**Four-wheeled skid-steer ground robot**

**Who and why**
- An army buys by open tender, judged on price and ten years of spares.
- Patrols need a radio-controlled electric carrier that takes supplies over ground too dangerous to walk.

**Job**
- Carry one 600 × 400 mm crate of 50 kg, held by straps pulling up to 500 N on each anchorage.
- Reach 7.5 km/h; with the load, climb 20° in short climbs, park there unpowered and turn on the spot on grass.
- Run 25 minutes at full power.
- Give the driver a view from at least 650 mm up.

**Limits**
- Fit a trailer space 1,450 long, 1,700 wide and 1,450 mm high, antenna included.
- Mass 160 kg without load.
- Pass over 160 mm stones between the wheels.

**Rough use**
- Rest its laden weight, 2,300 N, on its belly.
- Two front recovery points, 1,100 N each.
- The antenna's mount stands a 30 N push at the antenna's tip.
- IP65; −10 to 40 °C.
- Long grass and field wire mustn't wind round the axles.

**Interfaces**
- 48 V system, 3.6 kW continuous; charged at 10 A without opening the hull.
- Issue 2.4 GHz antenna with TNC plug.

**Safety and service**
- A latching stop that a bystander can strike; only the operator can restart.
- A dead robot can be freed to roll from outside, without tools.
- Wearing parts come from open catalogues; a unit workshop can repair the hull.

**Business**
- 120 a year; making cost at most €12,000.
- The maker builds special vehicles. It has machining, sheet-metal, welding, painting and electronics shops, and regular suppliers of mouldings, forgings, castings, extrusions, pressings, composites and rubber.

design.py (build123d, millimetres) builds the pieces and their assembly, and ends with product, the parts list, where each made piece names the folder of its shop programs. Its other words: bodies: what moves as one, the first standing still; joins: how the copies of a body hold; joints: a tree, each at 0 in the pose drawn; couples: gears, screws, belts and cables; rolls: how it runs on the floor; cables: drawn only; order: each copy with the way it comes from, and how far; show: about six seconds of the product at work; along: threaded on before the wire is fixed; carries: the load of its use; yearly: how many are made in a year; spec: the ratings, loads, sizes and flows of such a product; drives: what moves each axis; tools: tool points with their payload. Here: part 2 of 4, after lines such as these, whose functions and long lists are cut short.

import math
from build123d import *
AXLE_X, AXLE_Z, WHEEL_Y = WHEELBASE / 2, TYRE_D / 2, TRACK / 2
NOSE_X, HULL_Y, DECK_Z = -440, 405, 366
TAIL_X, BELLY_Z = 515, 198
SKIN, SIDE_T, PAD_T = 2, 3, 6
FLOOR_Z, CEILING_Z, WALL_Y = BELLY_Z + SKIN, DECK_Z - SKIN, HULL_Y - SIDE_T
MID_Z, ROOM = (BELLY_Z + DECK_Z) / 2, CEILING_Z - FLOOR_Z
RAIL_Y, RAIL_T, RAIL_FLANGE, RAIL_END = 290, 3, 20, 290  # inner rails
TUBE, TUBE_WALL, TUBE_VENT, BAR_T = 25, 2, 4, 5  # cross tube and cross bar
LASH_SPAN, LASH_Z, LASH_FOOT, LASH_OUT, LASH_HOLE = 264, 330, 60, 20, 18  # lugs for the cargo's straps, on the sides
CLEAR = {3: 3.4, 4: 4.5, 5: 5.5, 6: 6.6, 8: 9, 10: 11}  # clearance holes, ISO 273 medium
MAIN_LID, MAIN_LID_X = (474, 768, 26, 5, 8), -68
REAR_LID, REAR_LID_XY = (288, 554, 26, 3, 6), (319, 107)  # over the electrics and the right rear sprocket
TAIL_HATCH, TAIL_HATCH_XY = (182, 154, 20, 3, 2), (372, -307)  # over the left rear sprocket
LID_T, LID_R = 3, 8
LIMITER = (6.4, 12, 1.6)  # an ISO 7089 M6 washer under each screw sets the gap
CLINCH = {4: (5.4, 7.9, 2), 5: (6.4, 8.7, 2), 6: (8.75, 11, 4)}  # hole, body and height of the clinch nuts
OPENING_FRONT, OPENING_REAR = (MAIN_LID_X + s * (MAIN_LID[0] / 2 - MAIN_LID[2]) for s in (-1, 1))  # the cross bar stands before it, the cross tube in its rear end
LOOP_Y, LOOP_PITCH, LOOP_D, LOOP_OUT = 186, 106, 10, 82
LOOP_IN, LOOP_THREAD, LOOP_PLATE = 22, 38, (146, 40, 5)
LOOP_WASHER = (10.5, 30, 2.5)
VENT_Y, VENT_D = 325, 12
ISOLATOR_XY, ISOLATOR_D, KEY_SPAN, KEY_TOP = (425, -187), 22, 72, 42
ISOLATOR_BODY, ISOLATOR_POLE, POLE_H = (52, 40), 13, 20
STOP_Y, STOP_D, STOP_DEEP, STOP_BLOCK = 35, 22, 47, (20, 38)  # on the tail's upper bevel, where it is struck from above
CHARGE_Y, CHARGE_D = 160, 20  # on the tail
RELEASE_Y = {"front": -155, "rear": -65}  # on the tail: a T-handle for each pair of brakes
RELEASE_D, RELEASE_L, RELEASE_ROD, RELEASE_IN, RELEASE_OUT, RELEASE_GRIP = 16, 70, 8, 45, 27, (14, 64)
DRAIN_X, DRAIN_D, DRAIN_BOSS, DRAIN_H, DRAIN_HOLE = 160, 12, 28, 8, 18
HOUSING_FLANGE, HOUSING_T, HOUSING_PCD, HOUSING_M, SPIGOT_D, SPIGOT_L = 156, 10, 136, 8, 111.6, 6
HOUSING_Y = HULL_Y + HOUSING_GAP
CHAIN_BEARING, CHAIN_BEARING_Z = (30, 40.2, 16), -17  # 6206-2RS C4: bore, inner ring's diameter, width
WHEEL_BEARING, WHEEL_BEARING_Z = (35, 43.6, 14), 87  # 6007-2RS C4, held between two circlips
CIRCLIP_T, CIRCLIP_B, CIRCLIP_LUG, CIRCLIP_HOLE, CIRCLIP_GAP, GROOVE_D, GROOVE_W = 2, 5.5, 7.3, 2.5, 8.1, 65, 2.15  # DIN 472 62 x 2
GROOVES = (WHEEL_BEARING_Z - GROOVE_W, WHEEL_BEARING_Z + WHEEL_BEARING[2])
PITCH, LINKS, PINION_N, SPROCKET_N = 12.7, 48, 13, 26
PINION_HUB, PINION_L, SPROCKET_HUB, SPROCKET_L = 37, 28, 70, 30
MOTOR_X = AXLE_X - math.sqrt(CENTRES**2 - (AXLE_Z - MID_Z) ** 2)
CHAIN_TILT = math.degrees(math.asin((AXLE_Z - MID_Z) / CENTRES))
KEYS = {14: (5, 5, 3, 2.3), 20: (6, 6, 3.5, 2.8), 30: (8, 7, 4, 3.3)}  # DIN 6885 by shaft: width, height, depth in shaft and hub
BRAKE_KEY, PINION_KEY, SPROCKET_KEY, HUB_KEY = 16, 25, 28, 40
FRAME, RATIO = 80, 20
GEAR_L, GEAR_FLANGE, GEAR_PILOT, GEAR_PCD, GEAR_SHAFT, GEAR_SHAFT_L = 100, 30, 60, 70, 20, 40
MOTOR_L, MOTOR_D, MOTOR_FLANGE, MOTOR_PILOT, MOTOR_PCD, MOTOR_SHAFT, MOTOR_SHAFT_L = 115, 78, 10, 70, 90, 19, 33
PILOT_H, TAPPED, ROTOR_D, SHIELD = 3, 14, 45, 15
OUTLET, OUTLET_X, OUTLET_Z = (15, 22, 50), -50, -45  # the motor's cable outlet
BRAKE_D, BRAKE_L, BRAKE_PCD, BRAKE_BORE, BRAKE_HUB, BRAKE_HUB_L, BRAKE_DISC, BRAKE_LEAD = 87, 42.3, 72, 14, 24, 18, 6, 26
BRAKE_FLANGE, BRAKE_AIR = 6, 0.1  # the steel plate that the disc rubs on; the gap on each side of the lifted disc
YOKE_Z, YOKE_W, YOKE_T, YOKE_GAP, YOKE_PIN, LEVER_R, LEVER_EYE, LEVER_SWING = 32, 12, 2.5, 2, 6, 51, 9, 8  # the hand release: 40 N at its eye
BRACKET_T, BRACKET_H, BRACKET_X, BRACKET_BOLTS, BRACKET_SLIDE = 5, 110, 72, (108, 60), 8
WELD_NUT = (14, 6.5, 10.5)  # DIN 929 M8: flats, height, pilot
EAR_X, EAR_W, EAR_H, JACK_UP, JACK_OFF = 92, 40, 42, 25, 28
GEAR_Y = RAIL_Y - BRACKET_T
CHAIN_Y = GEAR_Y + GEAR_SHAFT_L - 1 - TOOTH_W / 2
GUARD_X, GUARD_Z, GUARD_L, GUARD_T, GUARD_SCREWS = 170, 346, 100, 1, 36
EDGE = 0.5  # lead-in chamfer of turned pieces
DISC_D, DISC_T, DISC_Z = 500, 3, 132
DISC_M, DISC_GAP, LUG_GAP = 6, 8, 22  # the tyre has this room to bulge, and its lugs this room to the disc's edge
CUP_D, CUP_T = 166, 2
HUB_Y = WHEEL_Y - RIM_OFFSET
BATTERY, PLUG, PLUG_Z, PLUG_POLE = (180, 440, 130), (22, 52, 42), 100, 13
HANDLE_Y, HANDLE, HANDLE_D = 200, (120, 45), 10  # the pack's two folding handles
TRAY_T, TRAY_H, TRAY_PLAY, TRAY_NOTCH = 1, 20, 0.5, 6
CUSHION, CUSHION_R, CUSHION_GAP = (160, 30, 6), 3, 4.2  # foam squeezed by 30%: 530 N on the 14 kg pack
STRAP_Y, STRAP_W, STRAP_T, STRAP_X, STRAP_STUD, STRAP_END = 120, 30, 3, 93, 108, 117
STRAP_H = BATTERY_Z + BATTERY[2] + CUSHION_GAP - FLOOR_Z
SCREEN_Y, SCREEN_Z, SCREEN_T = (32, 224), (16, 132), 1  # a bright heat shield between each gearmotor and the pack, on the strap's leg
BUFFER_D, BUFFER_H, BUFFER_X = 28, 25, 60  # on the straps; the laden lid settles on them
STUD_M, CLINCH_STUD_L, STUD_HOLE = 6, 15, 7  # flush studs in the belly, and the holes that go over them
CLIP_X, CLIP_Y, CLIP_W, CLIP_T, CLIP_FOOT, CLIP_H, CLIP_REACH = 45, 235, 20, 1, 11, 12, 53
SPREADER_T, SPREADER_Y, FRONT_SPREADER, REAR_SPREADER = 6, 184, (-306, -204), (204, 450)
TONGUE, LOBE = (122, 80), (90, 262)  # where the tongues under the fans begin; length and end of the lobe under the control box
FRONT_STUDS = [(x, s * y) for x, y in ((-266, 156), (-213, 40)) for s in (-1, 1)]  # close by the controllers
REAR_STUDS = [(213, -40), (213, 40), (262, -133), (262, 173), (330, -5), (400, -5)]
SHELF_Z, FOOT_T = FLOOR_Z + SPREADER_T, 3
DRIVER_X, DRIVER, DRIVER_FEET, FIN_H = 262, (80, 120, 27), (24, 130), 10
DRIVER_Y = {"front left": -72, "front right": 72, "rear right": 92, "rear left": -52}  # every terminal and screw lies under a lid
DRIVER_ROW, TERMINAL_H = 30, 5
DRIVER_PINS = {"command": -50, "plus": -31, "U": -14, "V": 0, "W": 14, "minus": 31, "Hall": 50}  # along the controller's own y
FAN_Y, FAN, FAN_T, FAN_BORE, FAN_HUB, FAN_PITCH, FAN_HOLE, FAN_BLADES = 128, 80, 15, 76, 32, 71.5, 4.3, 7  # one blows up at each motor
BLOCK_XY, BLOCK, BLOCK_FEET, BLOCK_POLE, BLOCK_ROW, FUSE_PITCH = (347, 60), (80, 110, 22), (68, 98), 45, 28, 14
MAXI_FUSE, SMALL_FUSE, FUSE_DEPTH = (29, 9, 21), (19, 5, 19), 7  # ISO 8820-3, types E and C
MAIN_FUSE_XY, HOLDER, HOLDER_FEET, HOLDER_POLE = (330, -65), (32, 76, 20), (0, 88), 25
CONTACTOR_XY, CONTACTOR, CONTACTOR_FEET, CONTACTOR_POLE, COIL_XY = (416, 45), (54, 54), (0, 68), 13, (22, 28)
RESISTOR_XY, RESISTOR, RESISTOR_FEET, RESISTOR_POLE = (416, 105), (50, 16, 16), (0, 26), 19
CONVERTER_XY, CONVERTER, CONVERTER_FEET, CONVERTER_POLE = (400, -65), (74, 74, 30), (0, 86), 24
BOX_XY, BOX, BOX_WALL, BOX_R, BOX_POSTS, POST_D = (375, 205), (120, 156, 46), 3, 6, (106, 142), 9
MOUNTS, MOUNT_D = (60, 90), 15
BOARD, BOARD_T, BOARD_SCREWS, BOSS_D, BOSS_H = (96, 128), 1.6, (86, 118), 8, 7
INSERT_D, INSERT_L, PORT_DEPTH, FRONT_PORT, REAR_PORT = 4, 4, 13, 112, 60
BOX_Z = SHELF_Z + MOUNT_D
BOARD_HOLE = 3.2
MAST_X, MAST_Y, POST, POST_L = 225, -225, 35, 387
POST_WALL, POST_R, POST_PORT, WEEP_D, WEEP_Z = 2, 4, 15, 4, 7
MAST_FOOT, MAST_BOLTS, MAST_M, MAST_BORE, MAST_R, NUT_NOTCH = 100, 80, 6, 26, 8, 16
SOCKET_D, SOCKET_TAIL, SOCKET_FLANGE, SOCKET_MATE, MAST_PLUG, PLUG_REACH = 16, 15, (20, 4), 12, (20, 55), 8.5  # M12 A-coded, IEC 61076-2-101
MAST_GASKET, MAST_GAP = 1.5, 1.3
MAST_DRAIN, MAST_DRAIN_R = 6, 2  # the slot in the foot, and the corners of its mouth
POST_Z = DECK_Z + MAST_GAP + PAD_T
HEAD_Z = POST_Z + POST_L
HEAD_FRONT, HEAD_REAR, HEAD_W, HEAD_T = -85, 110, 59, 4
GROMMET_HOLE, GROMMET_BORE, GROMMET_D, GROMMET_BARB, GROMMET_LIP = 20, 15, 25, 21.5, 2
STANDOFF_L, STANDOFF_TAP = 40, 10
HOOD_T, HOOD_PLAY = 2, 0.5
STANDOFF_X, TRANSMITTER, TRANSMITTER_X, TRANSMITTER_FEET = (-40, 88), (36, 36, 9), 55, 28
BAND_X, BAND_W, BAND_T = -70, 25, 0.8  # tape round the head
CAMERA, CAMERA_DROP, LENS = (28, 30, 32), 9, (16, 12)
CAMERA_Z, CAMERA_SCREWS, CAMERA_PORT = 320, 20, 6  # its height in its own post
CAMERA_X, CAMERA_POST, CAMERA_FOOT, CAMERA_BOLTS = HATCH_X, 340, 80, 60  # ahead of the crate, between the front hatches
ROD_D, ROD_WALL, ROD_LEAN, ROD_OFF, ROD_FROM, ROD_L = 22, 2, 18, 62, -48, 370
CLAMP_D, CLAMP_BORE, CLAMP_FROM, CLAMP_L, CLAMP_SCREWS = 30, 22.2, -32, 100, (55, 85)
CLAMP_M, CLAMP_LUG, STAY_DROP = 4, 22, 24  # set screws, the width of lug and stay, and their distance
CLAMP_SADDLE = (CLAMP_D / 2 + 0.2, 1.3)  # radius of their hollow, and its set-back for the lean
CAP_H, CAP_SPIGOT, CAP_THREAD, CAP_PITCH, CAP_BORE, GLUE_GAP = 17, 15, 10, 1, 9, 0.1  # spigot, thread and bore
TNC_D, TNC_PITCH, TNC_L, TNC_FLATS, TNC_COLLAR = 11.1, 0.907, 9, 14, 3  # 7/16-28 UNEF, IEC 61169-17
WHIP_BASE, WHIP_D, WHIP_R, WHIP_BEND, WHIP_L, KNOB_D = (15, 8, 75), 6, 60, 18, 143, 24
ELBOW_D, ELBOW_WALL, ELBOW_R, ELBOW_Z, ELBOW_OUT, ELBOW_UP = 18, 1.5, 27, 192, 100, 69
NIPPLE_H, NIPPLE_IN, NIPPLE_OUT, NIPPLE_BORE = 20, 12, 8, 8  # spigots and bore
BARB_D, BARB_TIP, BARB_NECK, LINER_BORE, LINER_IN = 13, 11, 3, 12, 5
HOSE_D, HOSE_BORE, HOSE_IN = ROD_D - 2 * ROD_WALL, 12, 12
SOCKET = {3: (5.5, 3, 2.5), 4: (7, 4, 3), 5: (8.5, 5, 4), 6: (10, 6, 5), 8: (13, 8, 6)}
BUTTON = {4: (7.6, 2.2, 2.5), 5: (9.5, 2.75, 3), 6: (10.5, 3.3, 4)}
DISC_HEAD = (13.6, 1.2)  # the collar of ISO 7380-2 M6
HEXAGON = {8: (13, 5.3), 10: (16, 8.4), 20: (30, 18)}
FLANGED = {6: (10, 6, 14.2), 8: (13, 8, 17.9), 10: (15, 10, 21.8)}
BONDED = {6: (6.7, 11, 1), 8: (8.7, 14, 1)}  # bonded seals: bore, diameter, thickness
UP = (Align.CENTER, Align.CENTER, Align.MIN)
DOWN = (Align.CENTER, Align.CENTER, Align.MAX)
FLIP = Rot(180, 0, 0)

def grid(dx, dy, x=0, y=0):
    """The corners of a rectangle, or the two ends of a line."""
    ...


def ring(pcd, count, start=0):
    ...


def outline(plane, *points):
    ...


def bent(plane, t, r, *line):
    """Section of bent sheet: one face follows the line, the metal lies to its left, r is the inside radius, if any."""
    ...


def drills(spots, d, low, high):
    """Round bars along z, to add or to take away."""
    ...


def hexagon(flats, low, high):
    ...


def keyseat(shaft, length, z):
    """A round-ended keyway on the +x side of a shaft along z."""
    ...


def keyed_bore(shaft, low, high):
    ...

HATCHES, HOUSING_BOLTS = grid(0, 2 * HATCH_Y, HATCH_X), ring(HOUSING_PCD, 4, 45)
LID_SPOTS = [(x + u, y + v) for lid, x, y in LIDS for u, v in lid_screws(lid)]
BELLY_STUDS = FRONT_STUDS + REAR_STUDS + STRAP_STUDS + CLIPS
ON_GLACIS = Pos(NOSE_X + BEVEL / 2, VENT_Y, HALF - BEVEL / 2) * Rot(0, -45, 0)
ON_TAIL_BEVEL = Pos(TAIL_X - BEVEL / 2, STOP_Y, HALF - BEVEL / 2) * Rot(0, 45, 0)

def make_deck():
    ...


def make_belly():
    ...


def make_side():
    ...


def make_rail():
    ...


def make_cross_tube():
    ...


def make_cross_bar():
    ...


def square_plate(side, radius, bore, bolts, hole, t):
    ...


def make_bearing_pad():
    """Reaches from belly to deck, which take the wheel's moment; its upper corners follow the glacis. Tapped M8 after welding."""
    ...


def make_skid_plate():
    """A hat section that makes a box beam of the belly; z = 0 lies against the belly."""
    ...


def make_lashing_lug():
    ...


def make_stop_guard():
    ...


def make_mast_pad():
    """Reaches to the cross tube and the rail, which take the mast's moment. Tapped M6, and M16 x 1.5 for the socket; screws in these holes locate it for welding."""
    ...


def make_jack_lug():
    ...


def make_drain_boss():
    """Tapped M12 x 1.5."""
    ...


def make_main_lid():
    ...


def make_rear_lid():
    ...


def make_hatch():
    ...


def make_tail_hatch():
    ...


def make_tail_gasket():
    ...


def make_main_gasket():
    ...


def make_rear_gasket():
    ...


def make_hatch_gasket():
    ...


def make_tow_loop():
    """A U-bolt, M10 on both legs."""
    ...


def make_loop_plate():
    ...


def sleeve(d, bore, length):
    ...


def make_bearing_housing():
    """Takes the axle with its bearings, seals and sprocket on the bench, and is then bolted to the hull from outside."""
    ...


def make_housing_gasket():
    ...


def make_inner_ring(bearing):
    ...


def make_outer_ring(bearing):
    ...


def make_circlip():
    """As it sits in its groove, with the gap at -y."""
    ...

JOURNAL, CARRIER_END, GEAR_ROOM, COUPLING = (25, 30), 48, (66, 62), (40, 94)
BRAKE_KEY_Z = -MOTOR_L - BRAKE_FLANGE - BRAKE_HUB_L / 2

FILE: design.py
def make_gearbox_housing():
    with BuildPart() as housing:
        Cylinder(FRAME / 2, GEAR_L, align=DOWN)
        Cylinder(GEAR_PILOT / 2, PILOT_H, align=UP)
        with BuildSketch(Plane.XY.offset(-GEAR_L)):
            RectangleRounded(FRAME + 1, FRAME + 1, 6)
        extrude(amount=GEAR_FLANGE)
        for d, low, high in ((JOURNAL[0] + 0.1, -JOURNAL[1], PILOT_H), (GEAR_ROOM[0], -GEAR_ROOM[1], -JOURNAL[1]), (COUPLING[0] + 0.1, -GEAR_L, -GEAR_ROOM[1]),
                             (MOTOR_PILOT + 0.05, -GEAR_L, PILOT_H + 1 - GEAR_L)):
            add(drills([(0, 0)], d, low, high), mode=Mode.SUBTRACT)
        add(drills(ring(GEAR_PCD, 4, 45), 6, -TAPPED, 0), mode=Mode.SUBTRACT)
        add(drills(ring(MOTOR_PCD, 4, 45), 5, -GEAR_L, TAPPED - GEAR_L), mode=Mode.SUBTRACT)
    return housing.part


def make_gearbox_output():
    with BuildPart() as shaft:
        Cylinder(GEAR_SHAFT / 2, GEAR_SHAFT_L, align=UP)
        chamfer(shaft.edges().group_by(Axis.Z)[-1], EDGE)
        add(drills([(0, 0)], JOURNAL[0], -CARRIER_END, PILOT_H + 1))
        add(drills([(0, 0)], GEAR_ROOM[0] - 2, -CARRIER_END, -JOURNAL[1] - 0.1))
        add(keyseat(GEAR_SHAFT, PINION_KEY, GEAR_SHAFT_L - 1 - PINION_L / 2), mode=Mode.SUBTRACT)
    return shaft.part


def make_gearbox_input():
    with BuildPart() as shaft:
        add(drills([(0, 0)], COUPLING[0], -COUPLING[1], -GEAR_ROOM[1]))
        add(drills([(0, 0)], MOTOR_SHAFT, -GEAR_ROOM[1], -CARRIER_END - 0.5))
        add(drills([(0, 0)], MOTOR_SHAFT, -GEAR_L, MOTOR_SHAFT_L + 1 - GEAR_L), mode=Mode.SUBTRACT)
    return shaft.part


def make_motor_stator():
    with BuildPart() as motor:
        Cylinder(MOTOR_D / 2, MOTOR_L, align=DOWN)
        Cylinder(MOTOR_PILOT / 2, PILOT_H, align=UP)
        add(drills([(0, 0)], FRAME, -MOTOR_L, SHIELD - MOTOR_L))  # the end shield that the brake is screwed to
        with BuildSketch():
            RectangleRounded(FRAME, FRAME, 6)
        extrude(amount=-MOTOR_FLANGE)
        with Locations((OUTLET_X + OUTLET[0] / 2, 0, OUTLET_Z)):
            Box(*OUTLET)
        for d, low, high in ((MOTOR_SHAFT + 0.1, -SHIELD, PILOT_H), (ROTOR_D + 1, SHIELD - MOTOR_L, -SHIELD), (BRAKE_BORE + 0.1, -MOTOR_L, SHIELD - MOTOR_L)):
            add(drills([(0, 0)], d, low, high), mode=Mode.SUBTRACT)
        add(drills(ring(MOTOR_PCD, 4, 45), CLEAR[5], -MOTOR_FLANGE, 0), mode=Mode.SUBTRACT)
        add(drills(ring(BRAKE_PCD, 6, 30), 4, -MOTOR_L, TAPPED - 2 - MOTOR_L), mode=Mode.SUBTRACT)
    return motor.part


def make_motor_rotor():
    with BuildPart() as rotor:
        add(drills([(0, 0)], MOTOR_SHAFT, -SHIELD - 1, MOTOR_SHAFT_L))
        add(drills([(0, 0)], ROTOR_D, SHIELD + 0.1 - MOTOR_L, -SHIELD - 0.1))
        add(drills([(0, 0)], BRAKE_BORE, -MOTOR_L - BRAKE_FLANGE - BRAKE_HUB_L - 2, -SHIELD - 1))
        add(keyseat(BRAKE_BORE, BRAKE_KEY, BRAKE_KEY_Z), mode=Mode.SUBTRACT)
    return rotor.part


def make_brake_body():
    """Steel flange, spacer sleeves, armature plate and coil, with the pins of the hand release; the lead leaves at -y."""
    with BuildPart() as body:
        add(drills([(0, 0)], BRAKE_D, BRAKE_FLANGE + BRAKE_DISC + 2 * BRAKE_AIR, BRAKE_L))
        chamfer(body.edges().group_by(Axis.Z)[-1], 1)
        Cylinder(BRAKE_D / 2, BRAKE_FLANGE, align=UP)
        add(drills(ring(BRAKE_PCD, 3, 90), 8, 0, BRAKE_FLANGE + BRAKE_DISC + 1))
        with Locations(Pos(0, 0, BRAKE_LEAD) * Rot(90, 0, 0)):
            Cylinder(4, BRAKE_D / 2 + 2, align=UP)
        with Locations(Pos(0, 0, YOKE_Z) * Rot(0, 90, 0)):
            Cylinder(YOKE_PIN / 2, BRAKE_D + 2 * (YOKE_GAP + YOKE_T))
        add(drills([(0, 0)], BRAKE_HUB + 1, 0, BRAKE_L), mode=Mode.SUBTRACT)
        add(drills(ring(BRAKE_PCD, 3, 90), 4.3, 0, BRAKE_L), mode=Mode.SUBTRACT)
    return body.part


def make_brake_lever():
    """The hand release, a yoke that swings about x. Its pull bolts to the armature and their return springs aren't drawn"""
    inner = BRAKE_D / 2 + YOKE_GAP
    with BuildPart() as lever:
        with BuildSketch():
            Circle(inner + YOKE_T)
            Circle(inner, mode=Mode.SUBTRACT)
            with Locations((0, -YOKE_W / 2)):
                Rectangle(2 * BRAKE_D, BRAKE_D, align=(Align.CENTER, Align.MAX), mode=Mode.SUBTRACT)
        extrude(amount=YOKE_W / 2, both=True)
        with BuildSketch():
            with Locations((0, LEVER_R - 1)):
                Rectangle(YOKE_W, LEVER_EYE)
            with Locations((0, LEVER_R)):
                Circle(1, mode=Mode.SUBTRACT)
        extrude(amount=YOKE_T / 2, both=True)
        with Locations(Rot(0, 90, 0)):
            Cylinder(YOKE_PIN / 2 + 0.05, 2 * BRAKE_D, mode=Mode.SUBTRACT)
    return lever.part


def make_brake_rotor():
    with BuildPart() as rotor:
        Cylinder(BRAKE_PCD / 2 - 5, BRAKE_DISC, align=UP)
        Cylinder(BRAKE_HUB / 2, BRAKE_HUB_L, align=UP)
        add(keyed_bore(BRAKE_BORE, 0, BRAKE_HUB_L), mode=Mode.SUBTRACT)
    return rotor.part


# ---- Battery and its hold
def make_battery():
    with BuildPart() as pack:
        Box(*BATTERY, align=UP)
        fillet(pack.edges(), 4)
        with Locations(((BATTERY[0] + PLUG[0]) / 2, 0, PLUG_Z)):  # keyed power plug, with the charging plug above it
            Box(*PLUG)
        for end in (-1, 1):  # the handles are drawn folded flat
            with BuildSketch(Plane.XY.offset(BATTERY[2])):
                with Locations((0, end * (HANDLE_Y - HANDLE[1] / 2))):
                    RectangleRounded(*HANDLE, HANDLE_D + 2)
                    with Locations((0, end * HANDLE_D)):
                        RectangleRounded(HANDLE[0] - 2 * HANDLE_D, HANDLE[1], 2, mode=Mode.SUBTRACT)
            extrude(amount=HANDLE_D)
    return pack.part


def make_battery_tray():
    x, y = (size / 2 + TRAY_PLAY + TRAY_T for size in BATTERY[:2])
    with BuildPart() as tray:
        extrude(bent(Plane.XZ, TRAY_T, TRAY_T, (-x, TRAY_H), (-x, 0), (x, 0), (x, TRAY_H)), amount=y - TRAY_NOTCH, both=True)
        extrude(bent(Plane.YZ, TRAY_T, TRAY_T, (-y, TRAY_H), (-y, 0), (y, 0), (y, TRAY_H)), amount=x - TRAY_NOTCH, both=True)
    return tray.part


def make_battery_strap():
    x, top = STRAP_X, STRAP_H
    with BuildPart() as strap:
        extrude(bent(Plane.XZ, STRAP_T, STRAP_T, (-STRAP_END, 0), (-x, 0), (-x, top), (x, top), (x, 0), (STRAP_END, 0)), amount=STRAP_W / 2, both=True)
        add(drills(grid(2 * STRAP_STUD, 0), STUD_HOLE, 0, STRAP_T), mode=Mode.SUBTRACT)
    return strap.part


def make_heat_shield():
    with BuildPart() as shield:
        with BuildSketch():
            RectangleRounded(SCREEN_Y[1] - SCREEN_Y[0], SCREEN_Z[1] - SCREEN_Z[0], LID_R)
        extrude(amount=SCREEN_T)
    return shield.part


def make_lid_buffer():
    with BuildPart() as buffer:
        Cylinder(BUFFER_D / 2, BUFFER_H, align=UP)
        fillet(buffer.edges().group_by(Axis.Z)[-1], 2)
    return buffer.part


def make_battery_cushion():
    with BuildPart() as cushion:
        with BuildSketch():
            RectangleRounded(*CUSHION[:2], CUSHION_R)
        extrude(amount=CUSHION[2])
    return cushion.part


def make_cable_clip():
    riser = CLIP_FOOT + CLIP_T
    with BuildPart() as clip:
        extrude(bent(Plane.YZ, CLIP_T, CLIP_T, (-CLIP_FOOT, 0), (riser, 0), (riser, CLIP_H), (CLIP_REACH, CLIP_H)), amount=CLIP_W / 2, both=True)
        Cylinder(STUD_HOLE / 2, CLIP_T, align=UP, mode=Mode.SUBTRACT)
    return clip.part


# ---- Electrics
CORNERS = {"front left": (-1, -1), "front right": (-1, 1), "rear right": (1, 1), "rear left": (1, -1)}
DRIVER_SCREWS = [spot for corner, (ex, _) in CORNERS.items() for spot in grid(*DRIVER_FEET, ex * DRIVER_X, DRIVER_Y[corner])]
FANS = [(ex * MOTOR_X, ey * FAN_Y) for ex, ey in CORNERS.values()]
FAN_MOUNTS, BOX_MOUNTS = [spot for xy in FANS for spot in grid(FAN_PITCH, FAN_PITCH, *xy)], grid(*MOUNTS, *BOX_XY)
UNIT_SCREWS = [spot for feet, xy in ((BLOCK_FEET, BLOCK_XY), (HOLDER_FEET, MAIN_FUSE_XY), (CONTACTOR_FEET, CONTACTOR_XY), (RESISTOR_FEET, RESISTOR_XY),
                                     (CONVERTER_FEET, CONVERTER_XY)) for spot in grid(*feet, *xy)]
FRONT_TAPS, REAR_TAPS = DRIVER_SCREWS[:8] + FAN_MOUNTS[:8], DRIVER_SCREWS[8:] + FAN_MOUNTS[8:] + BOX_MOUNTS + UNIT_SCREWS
BOARD_SPOTS = grid(*BOARD_SCREWS) + grid(BOARD_SCREWS[0], 0)  # the third pair stands by the plugs
INSERTS = len(BOARD_SPOTS) + 4
FUSE_Y = [k * FUSE_PITCH for k in range(-2, 3)]


def spreader(ends, studs, taps, lobe=None):
    """Lies on the belly on heat paste, with two tongues that reach under the motors; tapped M4."""
    root, tip = min(ends, key=abs), math.copysign(TONGUE[0], ends[0])
    with BuildPart() as plate:
        with BuildSketch() as flat:
            with Locations((sum(ends) / 2, 0)):
                Rectangle(ends[1] - ends[0], 2 * SPREADER_Y)
            with Locations(*grid(0, SPREADER_Y + TONGUE[1], (root + tip) / 2)):
                Rectangle(abs(root - tip), SPREADER_Y - TONGUE[1])
            if lobe:
                with Locations((BOX_XY[0], 0)):
                    Rectangle(*lobe, align=(Align.CENTER, Align.MIN))
            fillet(flat.vertices(), SPREADER_T)
        extrude(amount=SPREADER_T)
        add(drills(studs, STUD_HOLE, 0, SPREADER_T), mode=Mode.SUBTRACT)
        add(drills(taps, 4, 0, SPREADER_T), mode=Mode.SUBTRACT)
    return plate.part


def make_front_spreader():
    return spreader(FRONT_SPREADER, FRONT_STUDS, FRONT_TAPS)


def make_rear_spreader():
    return spreader(REAR_SPREADER, REAR_STUDS, REAR_TAPS, LOBE)


def make_fan():
    """Frame and rotor are drawn as one, with flat blades"""
    with BuildPart() as fan:
        with BuildSketch():
            RectangleRounded(FAN, FAN, 4)
            Circle(FAN_BORE / 2, mode=Mode.SUBTRACT)
            Circle(FAN_HUB / 2)
            with GridLocations(FAN_PITCH, FAN_PITCH, 2, 2):
                Circle(FAN_HOLE / 2, mode=Mode.SUBTRACT)
        extrude(amount=FAN_T)
        with Locations(*[Pos(0, 0, FAN_T) * Rot(0, 0, turn) for turn in (0, 90)]):  # struts
            Box(FAN - 2, 4, 2, align=DOWN)
        with Locations(*[Rot(0, 0, k * 360 / FAN_BLADES) * Pos((FAN_BORE + FAN_HUB) / 4 - 2, 0, FAN_T / 2 - 1) * Rot(35, 0, 0) for k in range(FAN_BLADES)]):
            Box((FAN_BORE - FAN_HUB) / 2, FAN_T - 1, 1)
    return fan.part


def footed(size, feet):
    """The case of a bought unit, on a foot plate with M4 holes."""
    with BuildPart() as case:
        Box(*size, align=UP)
        Box(max(size[0], feet[0] + 10), max(size[1], feet[1] + 10), FOOT_T, align=UP)
        add(drills(grid(*feet), 9, FOOT_T, size[2]), mode=Mode.SUBTRACT)
        add(drills(grid(*feet), CLEAR[4], 0, FOOT_T), mode=Mode.SUBTRACT)
    return case.part


def poles(spots, z):
    """M8 terminal studs with their nuts."""
    with BuildPart() as studs:
        add(drills(spots, 8, z, z + POLE_H))
        with Locations(*spots):
            add(hexagon(HEXAGON[8][0], z, z + POLE_H / 2))
    return studs.part


def make_motor_controller():
    length, _, height = DRIVER
    with BuildPart() as driver:
        add(footed(DRIVER, DRIVER_FEET))
        with Locations((-length / 2 + 28, 0, height)):
            with GridLocations(0, 9, 1, 13):
                Box(56, 2.5, FIN_H, align=UP)
        add(drills([(DRIVER_ROW, DRIVER_PINS[pin]) for pin in ("plus", "U", "V", "W", "minus")], 9, height, height + TERMINAL_H))
        with Locations(*[(DRIVER_ROW, DRIVER_PINS[pin], height) for pin in ("command", "Hall")]):  # keyed plugs
            Box(12, 14, TERMINAL_H, align=UP)
    return driver.part


def make_fuse_block():
    top = BLOCK[2]
    with BuildPart() as block:
        add(footed(BLOCK, BLOCK_FEET))
        add(poles(grid(0, 2 * BLOCK_POLE), top))
        add(drills([spot for y in FUSE_Y for spot in grid(2 * BLOCK_ROW, 0, 0, y)], 8, top, top + TERMINAL_H))
        for y, (wide, thick, _) in zip(FUSE_Y, [MAXI_FUSE] * 4 + [SMALL_FUSE]):
            with Locations((0, y, top)):
                Box(wide, thick - 0.04, FUSE_DEPTH, align=DOWN, mode=Mode.SUBTRACT)  # sprung contacts
    return block.part


def make_blade_fuse(size):
    with BuildPart() as fuse:
        Box(*size, align=UP)
        chamfer(fuse.edges().group_by(Axis.Z)[-1], 1)
    return fuse.part


def make_main_fuse():
    with BuildPart() as holder:
        add(footed(HOLDER, HOLDER_FEET))
        add(poles(grid(0, 2 * HOLDER_POLE), HOLDER[2]))
        with Locations((0, 0, HOLDER[2])):
            Box(19, 28, 11, align=UP)
    return holder.part


def make_contactor():
    d, height = CONTACTOR
    with BuildPart() as contactor:
        add(footed((d, d, FOOT_T + 5), CONTACTOR_FEET))
        Cylinder(d / 2 - 1, height, align=UP)
        add(poles(grid(2 * CONTACTOR_POLE, 0), height))
        with Locations(COIL_XY):  # the plug of coil and auxiliary contact
            Box(8, 8, 20, align=UP)
    return contactor.part


def make_precharge_resistor():
    with BuildPart() as resistor:
        add(footed(RESISTOR, RESISTOR_FEET))
        add(drills(grid(2 * RESISTOR_POLE, 0), 4, RESISTOR[2], RESISTOR[2] + TERMINAL_H))
    return resistor.part


def make_converter():
    with BuildPart() as converter:
        add(footed(CONVERTER, CONVERTER_FEET))
        add(drills(grid(0, 2 * CONVERTER_POLE, -CONVERTER_POLE), 8, CONVERTER[2], CONVERTER[2] + TERMINAL_H))
        with Locations((CONVERTER_POLE, CONVERTER_POLE, CONVERTER[2])):  # the output's keyed two-pole plug
            Box(12, 14, TERMINAL_H, align=UP)
    return converter.part


def make_control_box():
    length, width, height = BOX
    with BuildPart() as box:
        with BuildSketch():
            RectangleRounded(length, width, BOX_R)
        extrude(amount=height)
        with BuildSketch(Plane.XY.offset(BOX_WALL)):
            RectangleRounded(length - 2 * BOX_WALL, width - 2 * BOX_WALL, BOX_R - BOX_WALL)
        extrude(amount=height, mode=Mode.SUBTRACT)
        add(drills(grid(*BOX_POSTS), POST_D, 0, height))
        add(drills(BOARD_SPOTS, BOSS_D, 0, BOX_WALL + BOSS_H))
        add(drills(grid(*BOX_POSTS), INSERT_D, height - 2 * INSERT_L, height), mode=Mode.SUBTRACT)
        add(drills(BOARD_SPOTS, INSERT_D, BOX_WALL, BOX_WALL + BOSS_H), mode=Mode.SUBTRACT)
        add(drills(grid(*MOUNTS), CLEAR[4], 0, BOX_WALL), mode=Mode.SUBTRACT)
        for end, port in ((-1, FRONT_PORT), (1, REAR_PORT)):  # the leads are laid into these notches, and the lid shuts them
            with Locations((end * length / 2, 0, height)):
                Box(3 * BOX_WALL, port, PORT_DEPTH, align=DOWN, mode=Mode.SUBTRACT)
    return box.part


def make_box_lid():
    with BuildPart() as lid:
        with BuildSketch():
            RectangleRounded(*BOX[:2], BOX_R)
        extrude(amount=BOX_WALL)
        chamfer(lid.edges().group_by(Axis.Z)[-1], 1)
        add(drills(grid(*BOX_POSTS), CLEAR[3], 0, BOX_WALL), mode=Mode.SUBTRACT)
    return lid.part


def make_control_board():
    with BuildPart() as board:
        Box(*BOARD, BOARD_T, align=UP)
        add(drills(BOARD_SPOTS, BOARD_HOLE, 0, BOARD_T), mode=Mode.SUBTRACT)
    return board.part


def make_rubber_mount():
    with BuildPart() as mount:
        Cylinder(MOUNT_D / 2, MOUNT_D, align=UP)
        Cylinder(2, SPREADER_T - 1, align=DOWN)
        add(drills([(0, 0)], 4, MOUNT_D - 6, MOUNT_D), mode=Mode.SUBTRACT)
    return mount.part


# Panel parts: the panel's outside is z = 0
def make_isolator():
    d, height = ISOLATOR_BODY
    with BuildPart() as body:
        add(drills([(0, 0)], d, -SKIN - height, -SKIN))
        add(drills([(0, 0)], ISOLATOR_D, -SKIN, 12))
        add(poles(grid(2 * ISOLATOR_POLE, 0), SKIN + height), rotation=(180, 0, 0))
        add(drills([(0, 0)], 12.1, -14, 12), mode=Mode.SUBTRACT)
        add(drills([(0, 0)], 17, -12, -8), mode=Mode.SUBTRACT)  # bayonet: the key comes out only when it is off
        with Locations((0, 0, -12)):
            Box(4, 17, 24, align=UP, mode=Mode.SUBTRACT)
    return body.part


def make_isolator_key():
    tip, low = KEY_SPAN / 2, KEY_TOP - 20
    with BuildPart() as key:
        extrude(outline(Plane.YZ, (-tip, low), (tip, low), (tip, low + 8), (10, KEY_TOP), (-10, KEY_TOP), (-tip, low + 8)), amount=6, both=True)
        fillet(key.edges(), 3)
        add(drills([(0, 0)], 12, -14, 14))
        with Locations(Pos(0, 0, -10) * Rot(0, 90, 0)):
            Cylinder(1.8, 16)
        add(drills([(0, 0)], 24, 12.1, KEY_TOP - 5))
    return key.part


def make_stop_body():
    with BuildPart() as body:
        Cylinder(14.75, 11, align=UP)
        fillet(body.edges().group_by(Axis.Z)[-1], 1.2)
        Cylinder(STOP_D / 2, 13, align=DOWN)
        add(drills([(0, 0)], 18.3, 5, 11), mode=Mode.SUBTRACT)
    return body.part


def make_stop_head():
    with BuildPart() as head:
        add(drills([(0, 0)], 40, 20, 39))
        fillet(head.edges().group_by(Axis.Z)[-1], 9.5)
        add(drills([(0, 0)], 18, 10, 20))
    return head.part


def make_stop_nut():
    with BuildPart() as nut:
        with Locations((0, 0, -SKIN)):
            Cylinder(14.5, 6, align=DOWN)
            with PolarLocations(14.5, 12):
                Cylinder(1.45, 6, align=DOWN, mode=Mode.SUBTRACT)
            Cylinder(STOP_D / 2, 6, align=DOWN, mode=Mode.SUBTRACT)
    return nut.part


def make_stop_contacts():
    with BuildPart() as contacts:
        with Locations((0, 0, -13)):
            Box(29.5, 29.5, 6, align=DOWN)
            Box(*STOP_BLOCK, STOP_DEEP - 13, align=DOWN)
    return contacts.part


def make_release_body():
    """The switch and the twist lock lie inside it."""
    with BuildPart() as body:
        Cylinder(RELEASE_D / 2 + 4, 4, align=UP)
        chamfer(body.edges().group_by(Axis.Z)[-1], 1)
        Cylinder(RELEASE_D / 2, RELEASE_L, align=DOWN)
        add(drills([(0, 0)], RELEASE_ROD + 0.1, -RELEASE_IN, 4), mode=Mode.SUBTRACT)
        add(drills([(0, 0)], 5.2, -RELEASE_L, 0), mode=Mode.SUBTRACT)  # for the cable's sheath
    return body.part


def make_release_handle():
    with BuildPart() as handle:
        with Locations(Pos(0, 0, RELEASE_OUT) * Rot(90, 0, 0)):
            Cylinder(RELEASE_GRIP[0] / 2, RELEASE_GRIP[1])
        fillet(handle.edges().filter_by(GeomType.CIRCLE), 3)
        add(drills([(0, 0)], RELEASE_ROD, -RELEASE_IN, RELEASE_OUT))
    return handle.part


def make_charge_socket():
    """With its cap on."""
    with BuildPart() as socket:
        Cylinder(14, 3, align=UP)
        Cylinder(12, 16, align=UP)
        fillet(socket.edges().group_by(Axis.Z)[-1], 2)
        Cylinder(CHARGE_D / 2, 16, align=DOWN)
    return socket.part


def make_vent():
    with BuildPart() as vent:
        Cylinder(10, 5, align=UP)
        fillet(vent.edges().group_by(Axis.Z)[-1], 2)
        Cylinder(VENT_D / 2, 7, align=DOWN)
        add(drills([(0, 0)], 11, 3.5, 5), mode=Mode.SUBTRACT)  # the membrane lies in this hollow
    return vent.part


def make_drain_plug():
    with BuildPart() as plug:
        Cylinder(8.5, 3, align=UP)
        Cylinder(DRAIN_D / 2, 12, align=DOWN)
        add(hexagon(6, -4, 3), mode=Mode.SUBTRACT)
    return plug.part


def make_mast_socket():
    """Screwed into the pad from above, so that its flange seals on the deck's outside; its contacts aren't drawn"""
    flange, t = SOCKET_FLANGE
    with BuildPart() as socket:
        Cylinder(flange / 2, t, align=UP)
        Cylinder(SOCKET_D / 2, SOCKET_TAIL, align=DOWN)
        add(drills([(0, 0)], SOCKET_MATE, t - PLUG_REACH - 0.5, t), mode=Mode.SUBTRACT)
    return socket.part


def make_mast_plug():
    """Body and threaded ring are drawn as one"""
    d, length = MAST_PLUG
    with BuildPart() as plug:
        add(drills([(0, 0)], d, PLUG_REACH, length))
        chamfer(plug.edges().group_by(Axis.Z)[-1], 3)
        Cylinder(SOCKET_MATE / 2, PLUG_REACH, align=UP)
    return plug.part


# ---- Mast. Platform and hood have their origin on top of the post.
HOOD_Z = HEAD_T + STANDOFF_L
ON_ROD = Pos(MAST_X, MAST_Y - ROD_OFF, HEAD_Z + HEAD_T / 2) * Rot(-ROD_LEAN, 0, 0)
ON_ELBOW = Pos(MAST_X, MAST_Y - ELBOW_OUT, POST_Z + ELBOW_Z + ELBOW_UP)
ON_NIPPLE = ON_ELBOW * Pos(0, 0, NIPPLE_H)
TRANSMITTER_SCREWS = [(TRANSMITTER_X + s * TRANSMITTER_FEET / 2, s * TRANSMITTER_FEET / 2) for s in (-1, 1)]


def post_foot(side, bolts):
    """A slot toward +x drains the post below the plug's joint."""
    with BuildPart() as foot:
        add(square_plate(side, MAST_R, MAST_BORE, bolts, CLEAR[MAST_M], PAD_T))
        Box(side / 2, MAST_DRAIN, PAD_T, align=(Align.MIN, Align.CENTER, Align.MIN), mode=Mode.SUBTRACT)
        fillet(foot.edges().filter_by(Axis.Z).sort_by_distance((side / 2, 0, 0))[:2], MAST_DRAIN_R)
    return foot.part


def make_mast_foot():
    return post_foot(MAST_FOOT, MAST_BOLTS)


def make_mast_gasket():
    return square_plate(MAST_FOOT, MAST_R, MAST_BORE, MAST_BOLTS, CLEAR[MAST_M], MAST_GASKET)


def make_mast_post():
    with BuildPart() as post:
        with BuildSketch():
            RectangleRounded(POST, POST, POST_R)
            RectangleRounded(POST - 2 * POST_WALL, POST - 2 * POST_WALL, POST_R - POST_WALL, mode=Mode.SUBTRACT)
        extrude(amount=POST_L)
        with Locations(Pos(0, 0, ELBOW_Z) * Rot(90, 0, 0)):
            Cylinder(POST_PORT / 2, POST, align=UP, mode=Mode.SUBTRACT)
        with Locations(Pos(0, 0, WEEP_Z) * Rot(0, 90, 0)):  # lets rain out
            Cylinder(WEEP_D / 2, POST, align=UP, mode=Mode.SUBTRACT)
    return post.part


def along_elbow(d, bore, start, top):
    """A tube that runs out along -y from start and turns up; y = 0 is the post's side."""
    out = ELBOW_OUT - POST / 2
    with BuildPart() as tube:
        with BuildLine(Plane.YZ) as path:
            FilletPolyline((start, 0), (-out, 0), (-out, top), radius=ELBOW_R)
        with BuildSketch(Plane.XZ.offset(-start)):
            Circle(d / 2)
            Circle(bore / 2, mode=Mode.SUBTRACT)
        sweep(path=path.line)
    return tube.part


def make_elbow():
    return along_elbow(ELBOW_D, ELBOW_D - 2 * ELBOW_WALL, 0, ELBOW_UP)


def make_elbow_liner():
    """Keeps the antenna lead off the edge of the post's port."""
    return along_elbow(ELBOW_D - 2 * ELBOW_WALL, LINER_BORE, LINER_IN, ELBOW_UP - NIPPLE_IN)


def clamp_lug(root, drop):
    """From y = root to the rod clamp, at this depth under the platform."""
    reach, (saddle, back) = ROD_OFF + drop * math.tan(math.radians(ROD_LEAN)), CLAMP_SADDLE
    with BuildSketch() as lug:
        with Locations((0, root)):
            Rectangle(CLAMP_LUG, reach + root, align=(Align.CENTER, Align.MAX))
        with Locations((0, back - reach)):
            Circle(saddle, mode=Mode.SUBTRACT)
    return lug.sketch


def make_clamp_stay():
    with BuildPart() as stay:
        extrude(clamp_lug(-POST / 2, STAY_DROP), amount=HEAD_T)
    return stay.part


def make_platform():
    """Tapped M3 for the transmitter."""
    top = HOOD_Z - HOOD_T / 2  # its ends clear the hood's bends
    with BuildPart() as platform:
        extrude(bent(Plane.XZ, HEAD_T, HEAD_T, (HEAD_FRONT, top), (HEAD_FRONT, 0), (HEAD_REAR, 0), (HEAD_REAR, top)), amount=HEAD_W / 2, both=True)
        extrude(clamp_lug(0, 0), amount=HEAD_T)
        for spots, d in (([(0, 0)], GROMMET_HOLE), ([(x, 0) for x in STANDOFF_X], CLEAR[4]), (TRANSMITTER_SCREWS, 3)):
            add(drills(spots, d, 0, HEAD_T), mode=Mode.SUBTRACT)
    return platform.part


def make_grommet():
    with BuildPart() as grommet:
        with Locations((0, 0, HEAD_T)):
            Cylinder(GROMMET_D / 2, GROMMET_LIP, align=UP)
        fillet(grommet.edges().filter_by(GeomType.CIRCLE), 0.4 * GROMMET_LIP)
        Cylinder(GROMMET_HOLE / 2, HEAD_T, align=UP)
        Cone(GROMMET_HOLE / 2 - EDGE, GROMMET_BARB / 2, GROMMET_LIP, align=DOWN)
        add(drills([(0, 0)], GROMMET_BORE, -GROMMET_LIP, HEAD_T + GROMMET_LIP), mode=Mode.SUBTRACT)
    return grommet.part


def make_hood():
    y, top, low = HEAD_W / 2 + HOOD_PLAY + HOOD_T, HOOD_Z + HOOD_T, HEAD_T + HOOD_PLAY
    with BuildPart() as hood:
        extrude(bent(Plane.YZ.offset(HEAD_FRONT), HOOD_T, HOOD_T, (y, low), (y, top), (-y, top), (-y, low)), amount=HEAD_REAR - HEAD_FRONT, dir=(1, 0, 0))
        add(drills([(x, 0) for x in STANDOFF_X], CLEAR[4], HOOD_Z, top), mode=Mode.SUBTRACT)
    return hood.part

def make_head_band():
    """Wound round hood and platform."""
    y, top = HEAD_W / 2 + HOOD_PLAY + HOOD_T, HOOD_Z + HOOD_T
    with BuildPart() as band:
        with BuildSketch(Plane.YZ.offset(BAND_X)):
            with BuildSketch() as head:
                Polygon((-y, top), (-y, HEAD_T), (-HEAD_W / 2, 0), (HEAD_W / 2, 0), (y, HEAD_T), (y, top), align=None)
                fillet(head.vertices().group_by(Axis.Y)[-1], 2 * HOOD_T)
            offset(amount=BAND_T)
            add(head.sketch, mode=Mode.SUBTRACT)
        extrude(amount=BAND_W, dir=(1, 0, 0))
    return band.part


def make_camera_pad():
    """Lies under the deck. Tapped M6, and M16 x 1.5 for the socket."""
    return square_plate(CAMERA_FOOT, MAST_R, SOCKET_D, CAMERA_BOLTS, MAST_M, PAD_T)


def make_camera_gasket():
    return square_plate(CAMERA_FOOT, MAST_R, MAST_BORE, CAMERA_BOLTS, CLEAR[MAST_M], MAST_GASKET)


def make_camera_foot():
    return post_foot(CAMERA_FOOT, CAMERA_BOLTS)


def make_camera_post():
    """Two long screws hold the camera from behind; its lead runs down inside."""
    with BuildPart() as post:
        with BuildSketch():
            RectangleRounded(POST, POST, POST_R)
            RectangleRounded(POST - 2 * POST_WALL, POST - 2 * POST_WALL, POST_R - POST_WALL, mode=Mode.SUBTRACT)
        extrude(amount=CAMERA_POST)
        with Locations(Pos(0, 0, CAMERA_Z) * Rot(0, 90, 0)):
            Cylinder(CAMERA_PORT / 2, POST, align=DOWN, mode=Mode.SUBTRACT)
        with Locations(*[Pos(0, y, CAMERA_Z) * Rot(0, 90, 0) for _, y in grid(0, CAMERA_SCREWS)]):
            Cylinder(CLEAR[3] / 2, 2 * POST, mode=Mode.SUBTRACT)
    return post.part


def make_camera_cap():
    with BuildPart() as cap:
        with BuildSketch():
            RectangleRounded(POST, POST, POST_R)
        extrude(amount=POST_WALL)
    return cap.part


def make_camera():
    """Its back is x = 0, its screws are level with the origin, and it looks along -x."""
    with BuildPart() as camera:
        with Locations((-CAMERA[0] / 2, 0, -CAMERA_DROP)):
            Box(*CAMERA)
        fillet(camera.edges().filter_by(Axis.X), 4)
        with Locations(Pos(-CAMERA[0], 0, -CAMERA_DROP) * Rot(0, -90, 0)):
            Cylinder(LENS[0] / 2, LENS[1], align=UP)
        with BuildSketch(Plane.YZ):
            with Locations(*grid(CAMERA_SCREWS, 0)):
                Circle(1.5)
        extrude(amount=-7, mode=Mode.SUBTRACT)
    return camera.part


def make_transmitter():
    with BuildPart() as transmitter:
        Box(*TRANSMITTER, align=UP)
        fillet(transmitter.edges().filter_by(Axis.Z), 3)
        add(drills([(x - TRANSMITTER_X, y) for x, y in TRANSMITTER_SCREWS], CLEAR[3], 0, TRANSMITTER[2]), mode=Mode.SUBTRACT)
    return transmitter.part


def make_rod_clamp():
    """Two M4 set screws hold the rod."""
    with BuildPart() as clamp:
        add(sleeve(CLAMP_D, CLAMP_BORE, CLAMP_L))
        with Locations(*[Pos(0, 0, z) * Rot(0, 90, 0) for z in CLAMP_SCREWS]):
            Cylinder(CLAMP_M / 2, CLAMP_D, align=UP, mode=Mode.SUBTRACT)
    return clamp.part


def make_antenna_rod():
    with BuildPart() as rod:
        Cylinder(ROD_D / 2, ROD_L, align=UP)
        Cylinder(ROD_D / 2 - ROD_WALL, ROD_L, align=UP, mode=Mode.SUBTRACT)
    return rod.part


def make_rod_cap():
    """Tapped M10 x 1 for the antenna's jack."""
    with BuildPart() as cap:
        Cylinder(ROD_D / 2, CAP_H, align=UP)
        Cylinder(ROD_D / 2 - ROD_WALL - GLUE_GAP, CAP_SPIGOT, align=DOWN)
        chamfer(cap.edges().group_by(Axis.Z)[0] + cap.edges().group_by(Axis.Z)[-1], EDGE)
        add(drills([(0, 0)], CAP_BORE, -CAP_SPIGOT, CAP_H), mode=Mode.SUBTRACT)
        add(drills([(0, 0)], CAP_THREAD, CAP_H - TAPPED, CAP_H), mode=Mode.SUBTRACT)
    return cap.part


def make_antenna_jack():
    with BuildPart() as jack:
        add(hexagon(TNC_FLATS, 0, TNC_COLLAR))
        Cylinder(TNC_D / 2, TNC_COLLAR + TNC_L, align=UP)
        Cylinder(CAP_THREAD / 2, TAPPED - 4, align=DOWN)
    return jack.part


def make_antenna():
    foot, neck, height = WHIP_BASE
    with BuildPart() as antenna:
        Cone(foot / 2, neck / 2, height, align=UP)
        Cylinder(TNC_D / 2, TNC_L + 1, align=UP, mode=Mode.SUBTRACT)
        with BuildLine(Plane.YZ) as path:
            bend = JernArc((0, height), (0, 1), WHIP_R, -WHIP_BEND)
            Line(bend @ 1, bend @ 1 + bend % 1 * WHIP_L)
        with BuildSketch(Plane.XY.offset(height)):
            Circle(WHIP_D / 2)
        sweep(path=path.line)
        with Locations(path.wire().end_point()):
            Sphere(KNOB_D / 2)
    return antenna.part


def make_hose_nipple():
    with BuildPart() as nipple:
        Cylinder(ELBOW_D / 2, NIPPLE_H, align=UP)
        Cylinder(HOSE_BORE / 2, NIPPLE_H + BARB_NECK, align=UP)
        Cylinder(ELBOW_D / 2 - ELBOW_WALL - GLUE_GAP, NIPPLE_IN, align=DOWN)
        chamfer(nipple.edges().group_by(Axis.Z)[0], EDGE)
        with Locations((0, 0, NIPPLE_H + BARB_NECK)):
            Cone(BARB_D / 2, BARB_TIP / 2, NIPPLE_OUT - BARB_NECK, align=UP)
        add(drills([(0, 0)], NIPPLE_BORE, -NIPPLE_IN, NIPPLE_H + NIPPLE_OUT), mode=Mode.SUBTRACT)
    return nipple.part


def on_rod(s, x=0):
    return (ON_ROD * Pos(x, 0, s)).position


def make_hose():
    mouth, end = (on_rod(s) - ON_NIPPLE.position for s in (ROD_FROM, ROD_FROM + HOSE_IN))
    with BuildPart() as hose:
        with BuildLine() as path:
            Line((0, 0, 0), (0, 0, NIPPLE_OUT))
            Spline((0, 0, NIPPLE_OUT), mouth, tangents=((0, 0, 1), (end - mouth).normalized()))
            Line(mouth, end)
        with BuildSketch():
            Circle(HOSE_D / 2)
            Circle(HOSE_BORE / 2, mode=Mode.SUBTRACT)
        sweep(path=path.line)
    return hose.part


# ---- Standard fasteners. A screw bears on z = 0 with its shank toward -z; a nut stands on z = 0.
def shank(d, length):
    with BuildPart() as part:
        Cylinder(d / 2, length, align=DOWN)
        chamfer(part.edges().group_by(Axis.Z)[0], min(0.12 * d, 0.6))
    return part.part


def make_socket_screw(d, length):
    head, height, key = SOCKET[d]
    with BuildPart() as screw:
        Cylinder(head / 2, height, align=UP)
        chamfer(screw.edges().group_by(Axis.Z)[-1], 0.1 * d)
        add(shank(d, length))
        add(hexagon(key, 0.45 * height, height), mode=Mode.SUBTRACT)
    return screw.part


def make_button_screw(d, length):
    head, height, key = BUTTON[d]
    with BuildPart() as screw:
        with BuildSketch(Plane.XZ):
            with BuildLine():
                Polyline((0.2 * head, height), (0, height), (0, 0), (head / 2, 0), (head / 2, 0.15 * height))
                RadiusArc((head / 2, 0.15 * height), (0.2 * head, height), -0.6 * head)
            make_face()
        revolve(axis=Axis.Z)
        add(shank(d, length))
        add(hexagon(key, 0.4 * height, height), mode=Mode.SUBTRACT)
    return screw.part


def make_disc_screw():
    with BuildPart() as screw:
        add(make_button_screw(DISC_M, 12))
        Cylinder(DISC_HEAD[0] / 2, DISC_HEAD[1], align=UP)
    return screw.part


def make_set_screw(d, length):
    with BuildPart() as screw:
        add(shank(d, length))
        add(hexagon(d / 2, -0.39 * length, 0), mode=Mode.SUBTRACT)
    return screw.part


def make_hex_bolt(d, length):
    with BuildPart() as bolt:
        add(hexagon(HEXAGON[d][0], 0, HEXAGON[d][1]))
        add(shank(d, length))
    return bolt.part


def flanged_hexagon(d):
    flats, height, flange = FLANGED[d]
    with BuildPart() as part:
        revolve(outline(Plane.XZ, (0, 0), (flange / 2, 0), (flange / 2, 0.15 * d), (flats / 2 - 0.5, 0.32 * d), (0, 0.32 * d)), Axis.Z)
        add(hexagon(flats, 0, height))
    return part.part


def make_flange_bolt(d, length):
    with BuildPart() as bolt:
        add(flanged_hexagon(d))
        add(shank(d, length))
    return bolt.part


def make_flange_nut(d):
    with BuildPart() as nut:
        add(flanged_hexagon(d))
        Cylinder(d / 2, FLANGED[d][1], align=UP, mode=Mode.SUBTRACT)
    return nut.part


def make_nut(d, flats, height, collar=0, pilot=0):
    """A hexagon nut; collar: the height of a nylon insert; pilot: the diameter of a weld nut's spigot."""
    with BuildPart() as nut:
        add(hexagon(flats, 0, height))
        if collar:
            with Locations((0, 0, height)):
                Cone(0.47 * flats, 0.4 * flats, collar, align=UP)
        if pilot:
            Cylinder(pilot / 2, 1, align=DOWN)
        add(drills([(0, 0)], d, -1, height + collar), mode=Mode.SUBTRACT)
    return nut.part


def make_standoff():
    with BuildPart() as standoff:
        Cylinder(4.13, STANDOFF_L, align=UP)
        chamfer(standoff.edges().filter_by(GeomType.CIRCLE), 0.56)
        add(hexagon(7, 0, STANDOFF_L), rotation=(0, 0, 30), mode=Mode.INTERSECT)
        with Locations((0, 0, 0), (0, 0, STANDOFF_L - STANDOFF_TAP)):
            Cylinder(2, STANDOFF_TAP, align=UP, mode=Mode.SUBTRACT)
    return standoff.part


def make_insert():
    with BuildPart() as insert:
        Cylinder(INSERT_D / 2, INSERT_L, align=DOWN)
        Cylinder(1.5, INSERT_L, align=DOWN, mode=Mode.SUBTRACT)
    return insert.part


def make_washer(bore, d, t):
    with BuildPart() as washer:
        Cylinder(d / 2, t, align=UP)
        Cylinder(bore / 2, t, align=UP, mode=Mode.SUBTRACT)
    return washer.part


def make_clinch_nut(d):
    hole, body, height = CLINCH[d]
    with BuildPart() as nut:
        Cylinder(body / 2, height, align=UP)
        Cylinder(hole / 2, 0.9, align=DOWN)
        add(drills([(0, 0)], d, -0.9, height), mode=Mode.SUBTRACT)
    return nut.part


def make_clinch_stud():
    with BuildPart() as stud:
        Cylinder(STUD_M / 2, CLINCH_STUD_L, align=UP)
        chamfer(stud.edges().group_by(Axis.Z)[-1], 0.6)
    return stud.part


def make_key(shaft, length):
    with BuildPart() as key:
        with BuildSketch():
            SlotOverall(length, KEYS[shaft][0])
        extrude(amount=KEYS[shaft][1])
    return key.part


# ---- Places. The four corners come in the order of CORNERS; in their frames z points out of the hull.
def frame(at, x, z):
    return Plane(at, x, z).location


def each(frames, *places):
    return [f * p for f in frames for p in places]


def spots(points, z=0, turn=Location()):
    return [Pos(x, y, z) * turn for x, y in points]


def out(y, turn=Location()):
    return Pos(0, 0, y) * turn


def copies(piece, places):
    return [place * piece for place in places]


ENDS = list(CORNERS.values())
UPRIGHT = [frame((ex * AXLE_X, 0, AXLE_Z), (-ey, 0, 0), (0, ey, 0)) for ex, ey in ENDS]
CHAINS = [frame((ex * AXLE_X, 0, AXLE_Z), (-ex, 0, 0), (0, ey, 0)) * Rot(0, 0, -ex * ey * CHAIN_TILT) for ex, ey in ENDS]
AXLES = [chain * Rot(0, 0, ex * ey * 7 * 360 / SPROCKET_N) for chain, (ex, ey) in zip(CHAINS, ENDS)]  # the key under the hatch
WHEELS = each(AXLES, out(WHEEL_Y))
HUBS = each(AXLES, out(HUB_Y))
GEARS = [frame((ex * MOTOR_X, ey * GEAR_Y, MID_Z), (-ex, 0, 0), (0, ey, 0)) for ex, ey in ENDS]
PINIONS = [gear * Rot(0, 0, -ex * ey * CHAIN_TILT) for gear, (ex, ey) in zip(GEARS, ENDS)]
MOTORS = each(GEARS, out(-GEAR_L))
BRAKE_Y = GEAR_Y - GEAR_L - MOTOR_L
BRAKES = [frame((ex * MOTOR_X, ey * BRAKE_Y, MID_Z), (ey, 0, 0), (0, -ey, 0)) for ex, ey in ENDS]
GUARDS = [frame((ex * GUARD_X, ey * RAIL_Y, GUARD_Z), (-ey, 0, 0), (0, ey, 0)) for ex, ey in ENDS]
HOUSINGS = each(UPRIGHT, out(HOUSING_Y))
DISC_TABS = each(WHEELS, *[FLIP * Rot(0, 0, 45 + 90 * k) * Pos(CUP_D / 2, 0, DISC_Z) for k in range(4)])
LEVERS = each(BRAKES, out(YOKE_Z))
JACKS = each(GEARS, Pos(0, JACK_UP, BRACKET_T - JACK_OFF) * Rot(0, 90, 0))
BRACKET_SPOTS = grid(*BRACKET_BOLTS)
PINION_Z = CHAIN_Y - GEAR_Y
STRAPS = [(0, s * STRAP_Y) for s in (-1, 1)]
ON_NOSE = [frame((NOSE_X, s * LOOP_Y, MID_Z), (0, 0, 1), (-1, 0, 0)) for s in (-1, 1)]
ON_STOP, ON_CHARGE = Pos(0, 0, MID_Z) * ON_TAIL_BEVEL, frame((TAIL_X, CHARGE_Y, MID_Z), (0, 0, 1), (1, 0, 0))
RELEASES = [frame((TAIL_X, y, MID_Z), (0, 0, 1), (1, 0, 0)) for y in RELEASE_Y.values()]
LASHINGS = [frame((MAIN_LID_X + ex * LASH_SPAN / 2, ey * HULL_Y, LASH_Z), (0, ey, 0), (1, 0, 0)) for ex, ey in ENDS]
SCREENS = [frame((ex * (STRAP_X + STRAP_T), ey * sum(SCREEN_Y) / 2, FLOOR_Z + sum(SCREEN_Z) / 2), (0, 1, 0), (ex, 0, 0)) for ex, ey in ENDS]
ON_ISOLATOR, ON_DRAIN, ON_VENT = Pos(*ISOLATOR_XY, DECK_Z), Pos(DRAIN_X, 0, BELLY_Z) * FLIP, Pos(0, 0, MID_Z) * ON_GLACIS
ON_MAST, ON_HEAD, ON_BOX = Pos(MAST_X, MAST_Y, 0), Pos(MAST_X, MAST_Y, HEAD_Z), Pos(*BOX_XY, BOX_Z)
DRIVERS = [Pos(ex * DRIVER_X, DRIVER_Y[corner], SHELF_Z) * Rot(0, 0, 90 + 90 * ex) for corner, (ex, _) in CORNERS.items()]
ON_CAP, ON_CAMERA, CAMERA_SPOTS = ON_ROD * out(ROD_FROM + ROD_L + CAP_H), Pos(CAMERA_X, 0, 0), grid(CAMERA_BOLTS, CAMERA_BOLTS)
LEGS, LID_Z, SEALING_RING = grid(0, LOOP_PITCH), DECK_Z + LIMITER[2], (12.2, 15.5, 1.5)
MAST_SPOTS, ON_PORT, FUSE_Z = grid(MAST_BOLTS, MAST_BOLTS), ON_MAST * Pos(0, -POST / 2, POST_Z + ELBOW_Z), SHELF_Z + BLOCK[2] - FUSE_DEPTH

if __name__ == "__main__":
    assembly = Compound(children=[
        Location((0, 0, MID_Z)) * make_belly(),  # Belly-1
        Location((0, 0, MID_Z)) * make_deck(),  # Deck-1
        *copies(make_side(), [Location((0, s * (HULL_Y - SIDE_T / 2), MID_Z), (90, 0, 0)) for s in (-1, 1)]),  # Side
        *copies(make_rail(), [frame((0, s * RAIL_Y, MID_Z), (-s, 0, 0), (0, s, 0)) for s in (-1, 1)]),  # Rail
        Location((OPENING_REAR - TUBE / 2, 0, CEILING_Z - TUBE / 2), (90, 0, 0)) * make_cross_tube(),  # Cross tube-1
        Location((OPENING_FRONT - BAR_T / 2, 0, CEILING_Z - TUBE / 2), (90, 0, 0)) * make_cross_bar(),  # Cross bar-1
        *copies(make_bearing_pad(), [frame((ex * AXLE_X, ey * WALL_Y, MID_Z), (ey, 0, 0), (0, -ey, 0)) for ex, ey in ENDS]),  # Bearing pad
        Location((0, 0, BELLY_Z)) * make_skid_plate(),  # Skid plate-1
        *copies(make_lashing_lug(), LASHINGS),  # Lashing lug
        ON_STOP * make_stop_guard(),  # Stop guard-1
        ON_MAST * out(CEILING_Z - PAD_T) * make_mast_pad(),  # Mast pad-1
        *copies(make_jack_lug(), [frame((0, s * RAIL_Y, MID_Z), (0, -s, 0), (1, 0, 0)) for s in (-1, 1)]),  # Jack lug
        Location((0, 0, FLOOR_Z)) * make_battery_tray(),  # Battery tray-1
        ON_DRAIN * make_drain_boss(),  # Drain boss-1
        ON_DRAIN * out(DRAIN_H) * make_washer(*SEALING_RING),  # Drain ring-1
        ON_DRAIN * out(DRAIN_H + SEALING_RING[2]) * make_drain_plug(),  # Drain plug-1
        *copies(make_nut(8, *WELD_NUT[:2], pilot=WELD_NUT[2]), each(GEARS, *spots(BRACKET_SPOTS, BRACKET_T + RAIL_T))),  # Bracket weld nut
        *copies(make_clinch_stud(), spots(BELLY_STUDS, BELLY_Z)),  # Belly stud
        *copies(make_clinch_nut(6), spots(LID_SPOTS, CEILING_Z, FLIP)),  # Lid clinch nut
        Location((MAIN_LID_X, 0, DECK_Z)) * make_main_gasket(),  # Main gasket-1
        Location((MAIN_LID_X, 0, LID_Z)) * make_main_lid(),  # Main lid-1
        Location((*REAR_LID_XY, DECK_Z)) * make_rear_gasket(),  # Rear gasket-1
        Location((*REAR_LID_XY, LID_Z)) * make_rear_lid(),  # Rear lid-1
        Location((*TAIL_HATCH_XY, DECK_Z)) * make_tail_gasket(),  # Tail gasket-1
        Location((*TAIL_HATCH_XY, LID_Z)) * make_tail_hatch(),  # Tail hatch-1
        *copies(make_hatch_gasket(), spots(HATCHES, DECK_Z)),  # Hatch gasket
        *copies(make_hatch(), spots(HATCHES, LID_Z)),  # Hatch
        *copies(make_washer(*LIMITER), spots(LID_SPOTS, DECK_Z)),  # Lid washer
        *copies(make_button_screw(6, 12), spots(LID_SPOTS, LID_Z + LID_T)),  # Lid screw
        *copies(make_tow_loop(), each(ON_NOSE, out(-LOOP_IN))),  # Tow loop
        *copies(make_washer(*LOOP_WASHER), each(ON_NOSE, *spots(LEGS))),  # Loop washer
        *copies(make_nut(LOOP_D, *HEXAGON[LOOP_D]), each(ON_NOSE, *spots(LEGS, LOOP_WASHER[2]))),  # Loop nut
        *copies(make_loop_plate(), each(ON_NOSE, out(-SKIN, FLIP))),  # Loop plate
        *copies(make_flange_nut(LOOP_D), each(ON_NOSE, *spots(LEGS, -SKIN - LOOP_PLATE[2], FLIP))),  # Loop inner nut
        ON_VENT * make_vent(),  # Vent-1
        ON_VENT * out(-SKIN, FLIP) * make_nut(VENT_D, 15, 2.8),  # Vent nut-1
        *copies(make_housing_gasket(), each(UPRIGHT, out(HULL_Y))),  # Housing gasket
        *copies(make_bearing_housing(), HOUSINGS),  # Bearing housing
        *copies(make_washer(*BONDED[HOUSING_M]), each(HOUSINGS, *spots(HOUSING_BOLTS, HOUSING_T))),  # Bearing bolt seal
        *copies(make_socket_screw(HOUSING_M, 25), each(HOUSINGS, *spots(HOUSING_BOLTS, HOUSING_T + BONDED[HOUSING_M][2]))),  # Housing bolt
        *copies(make_outer_ring(WHEEL_BEARING), each(HOUSINGS, out(WHEEL_BEARING_Z))),  # Wheel bearing outer ring
        *copies(make_inner_ring(WHEEL_BEARING), each(HOUSINGS, out(WHEEL_BEARING_Z))),  # Wheel bearing inner ring
        *copies(make_outer_ring(CHAIN_BEARING), each(HOUSINGS, out(CHAIN_BEARING_Z))),  # Chain bearing outer ring
        *copies(make_inner_ring(CHAIN_BEARING), each(HOUSINGS, out(CHAIN_BEARING_Z))),  # Chain bearing inner ring
        *copies(make_circlip(), each(HOUSINGS, out(WHEEL_BEARING_Z - CIRCLIP_T), out(GROOVES[1]))),  # Circlip
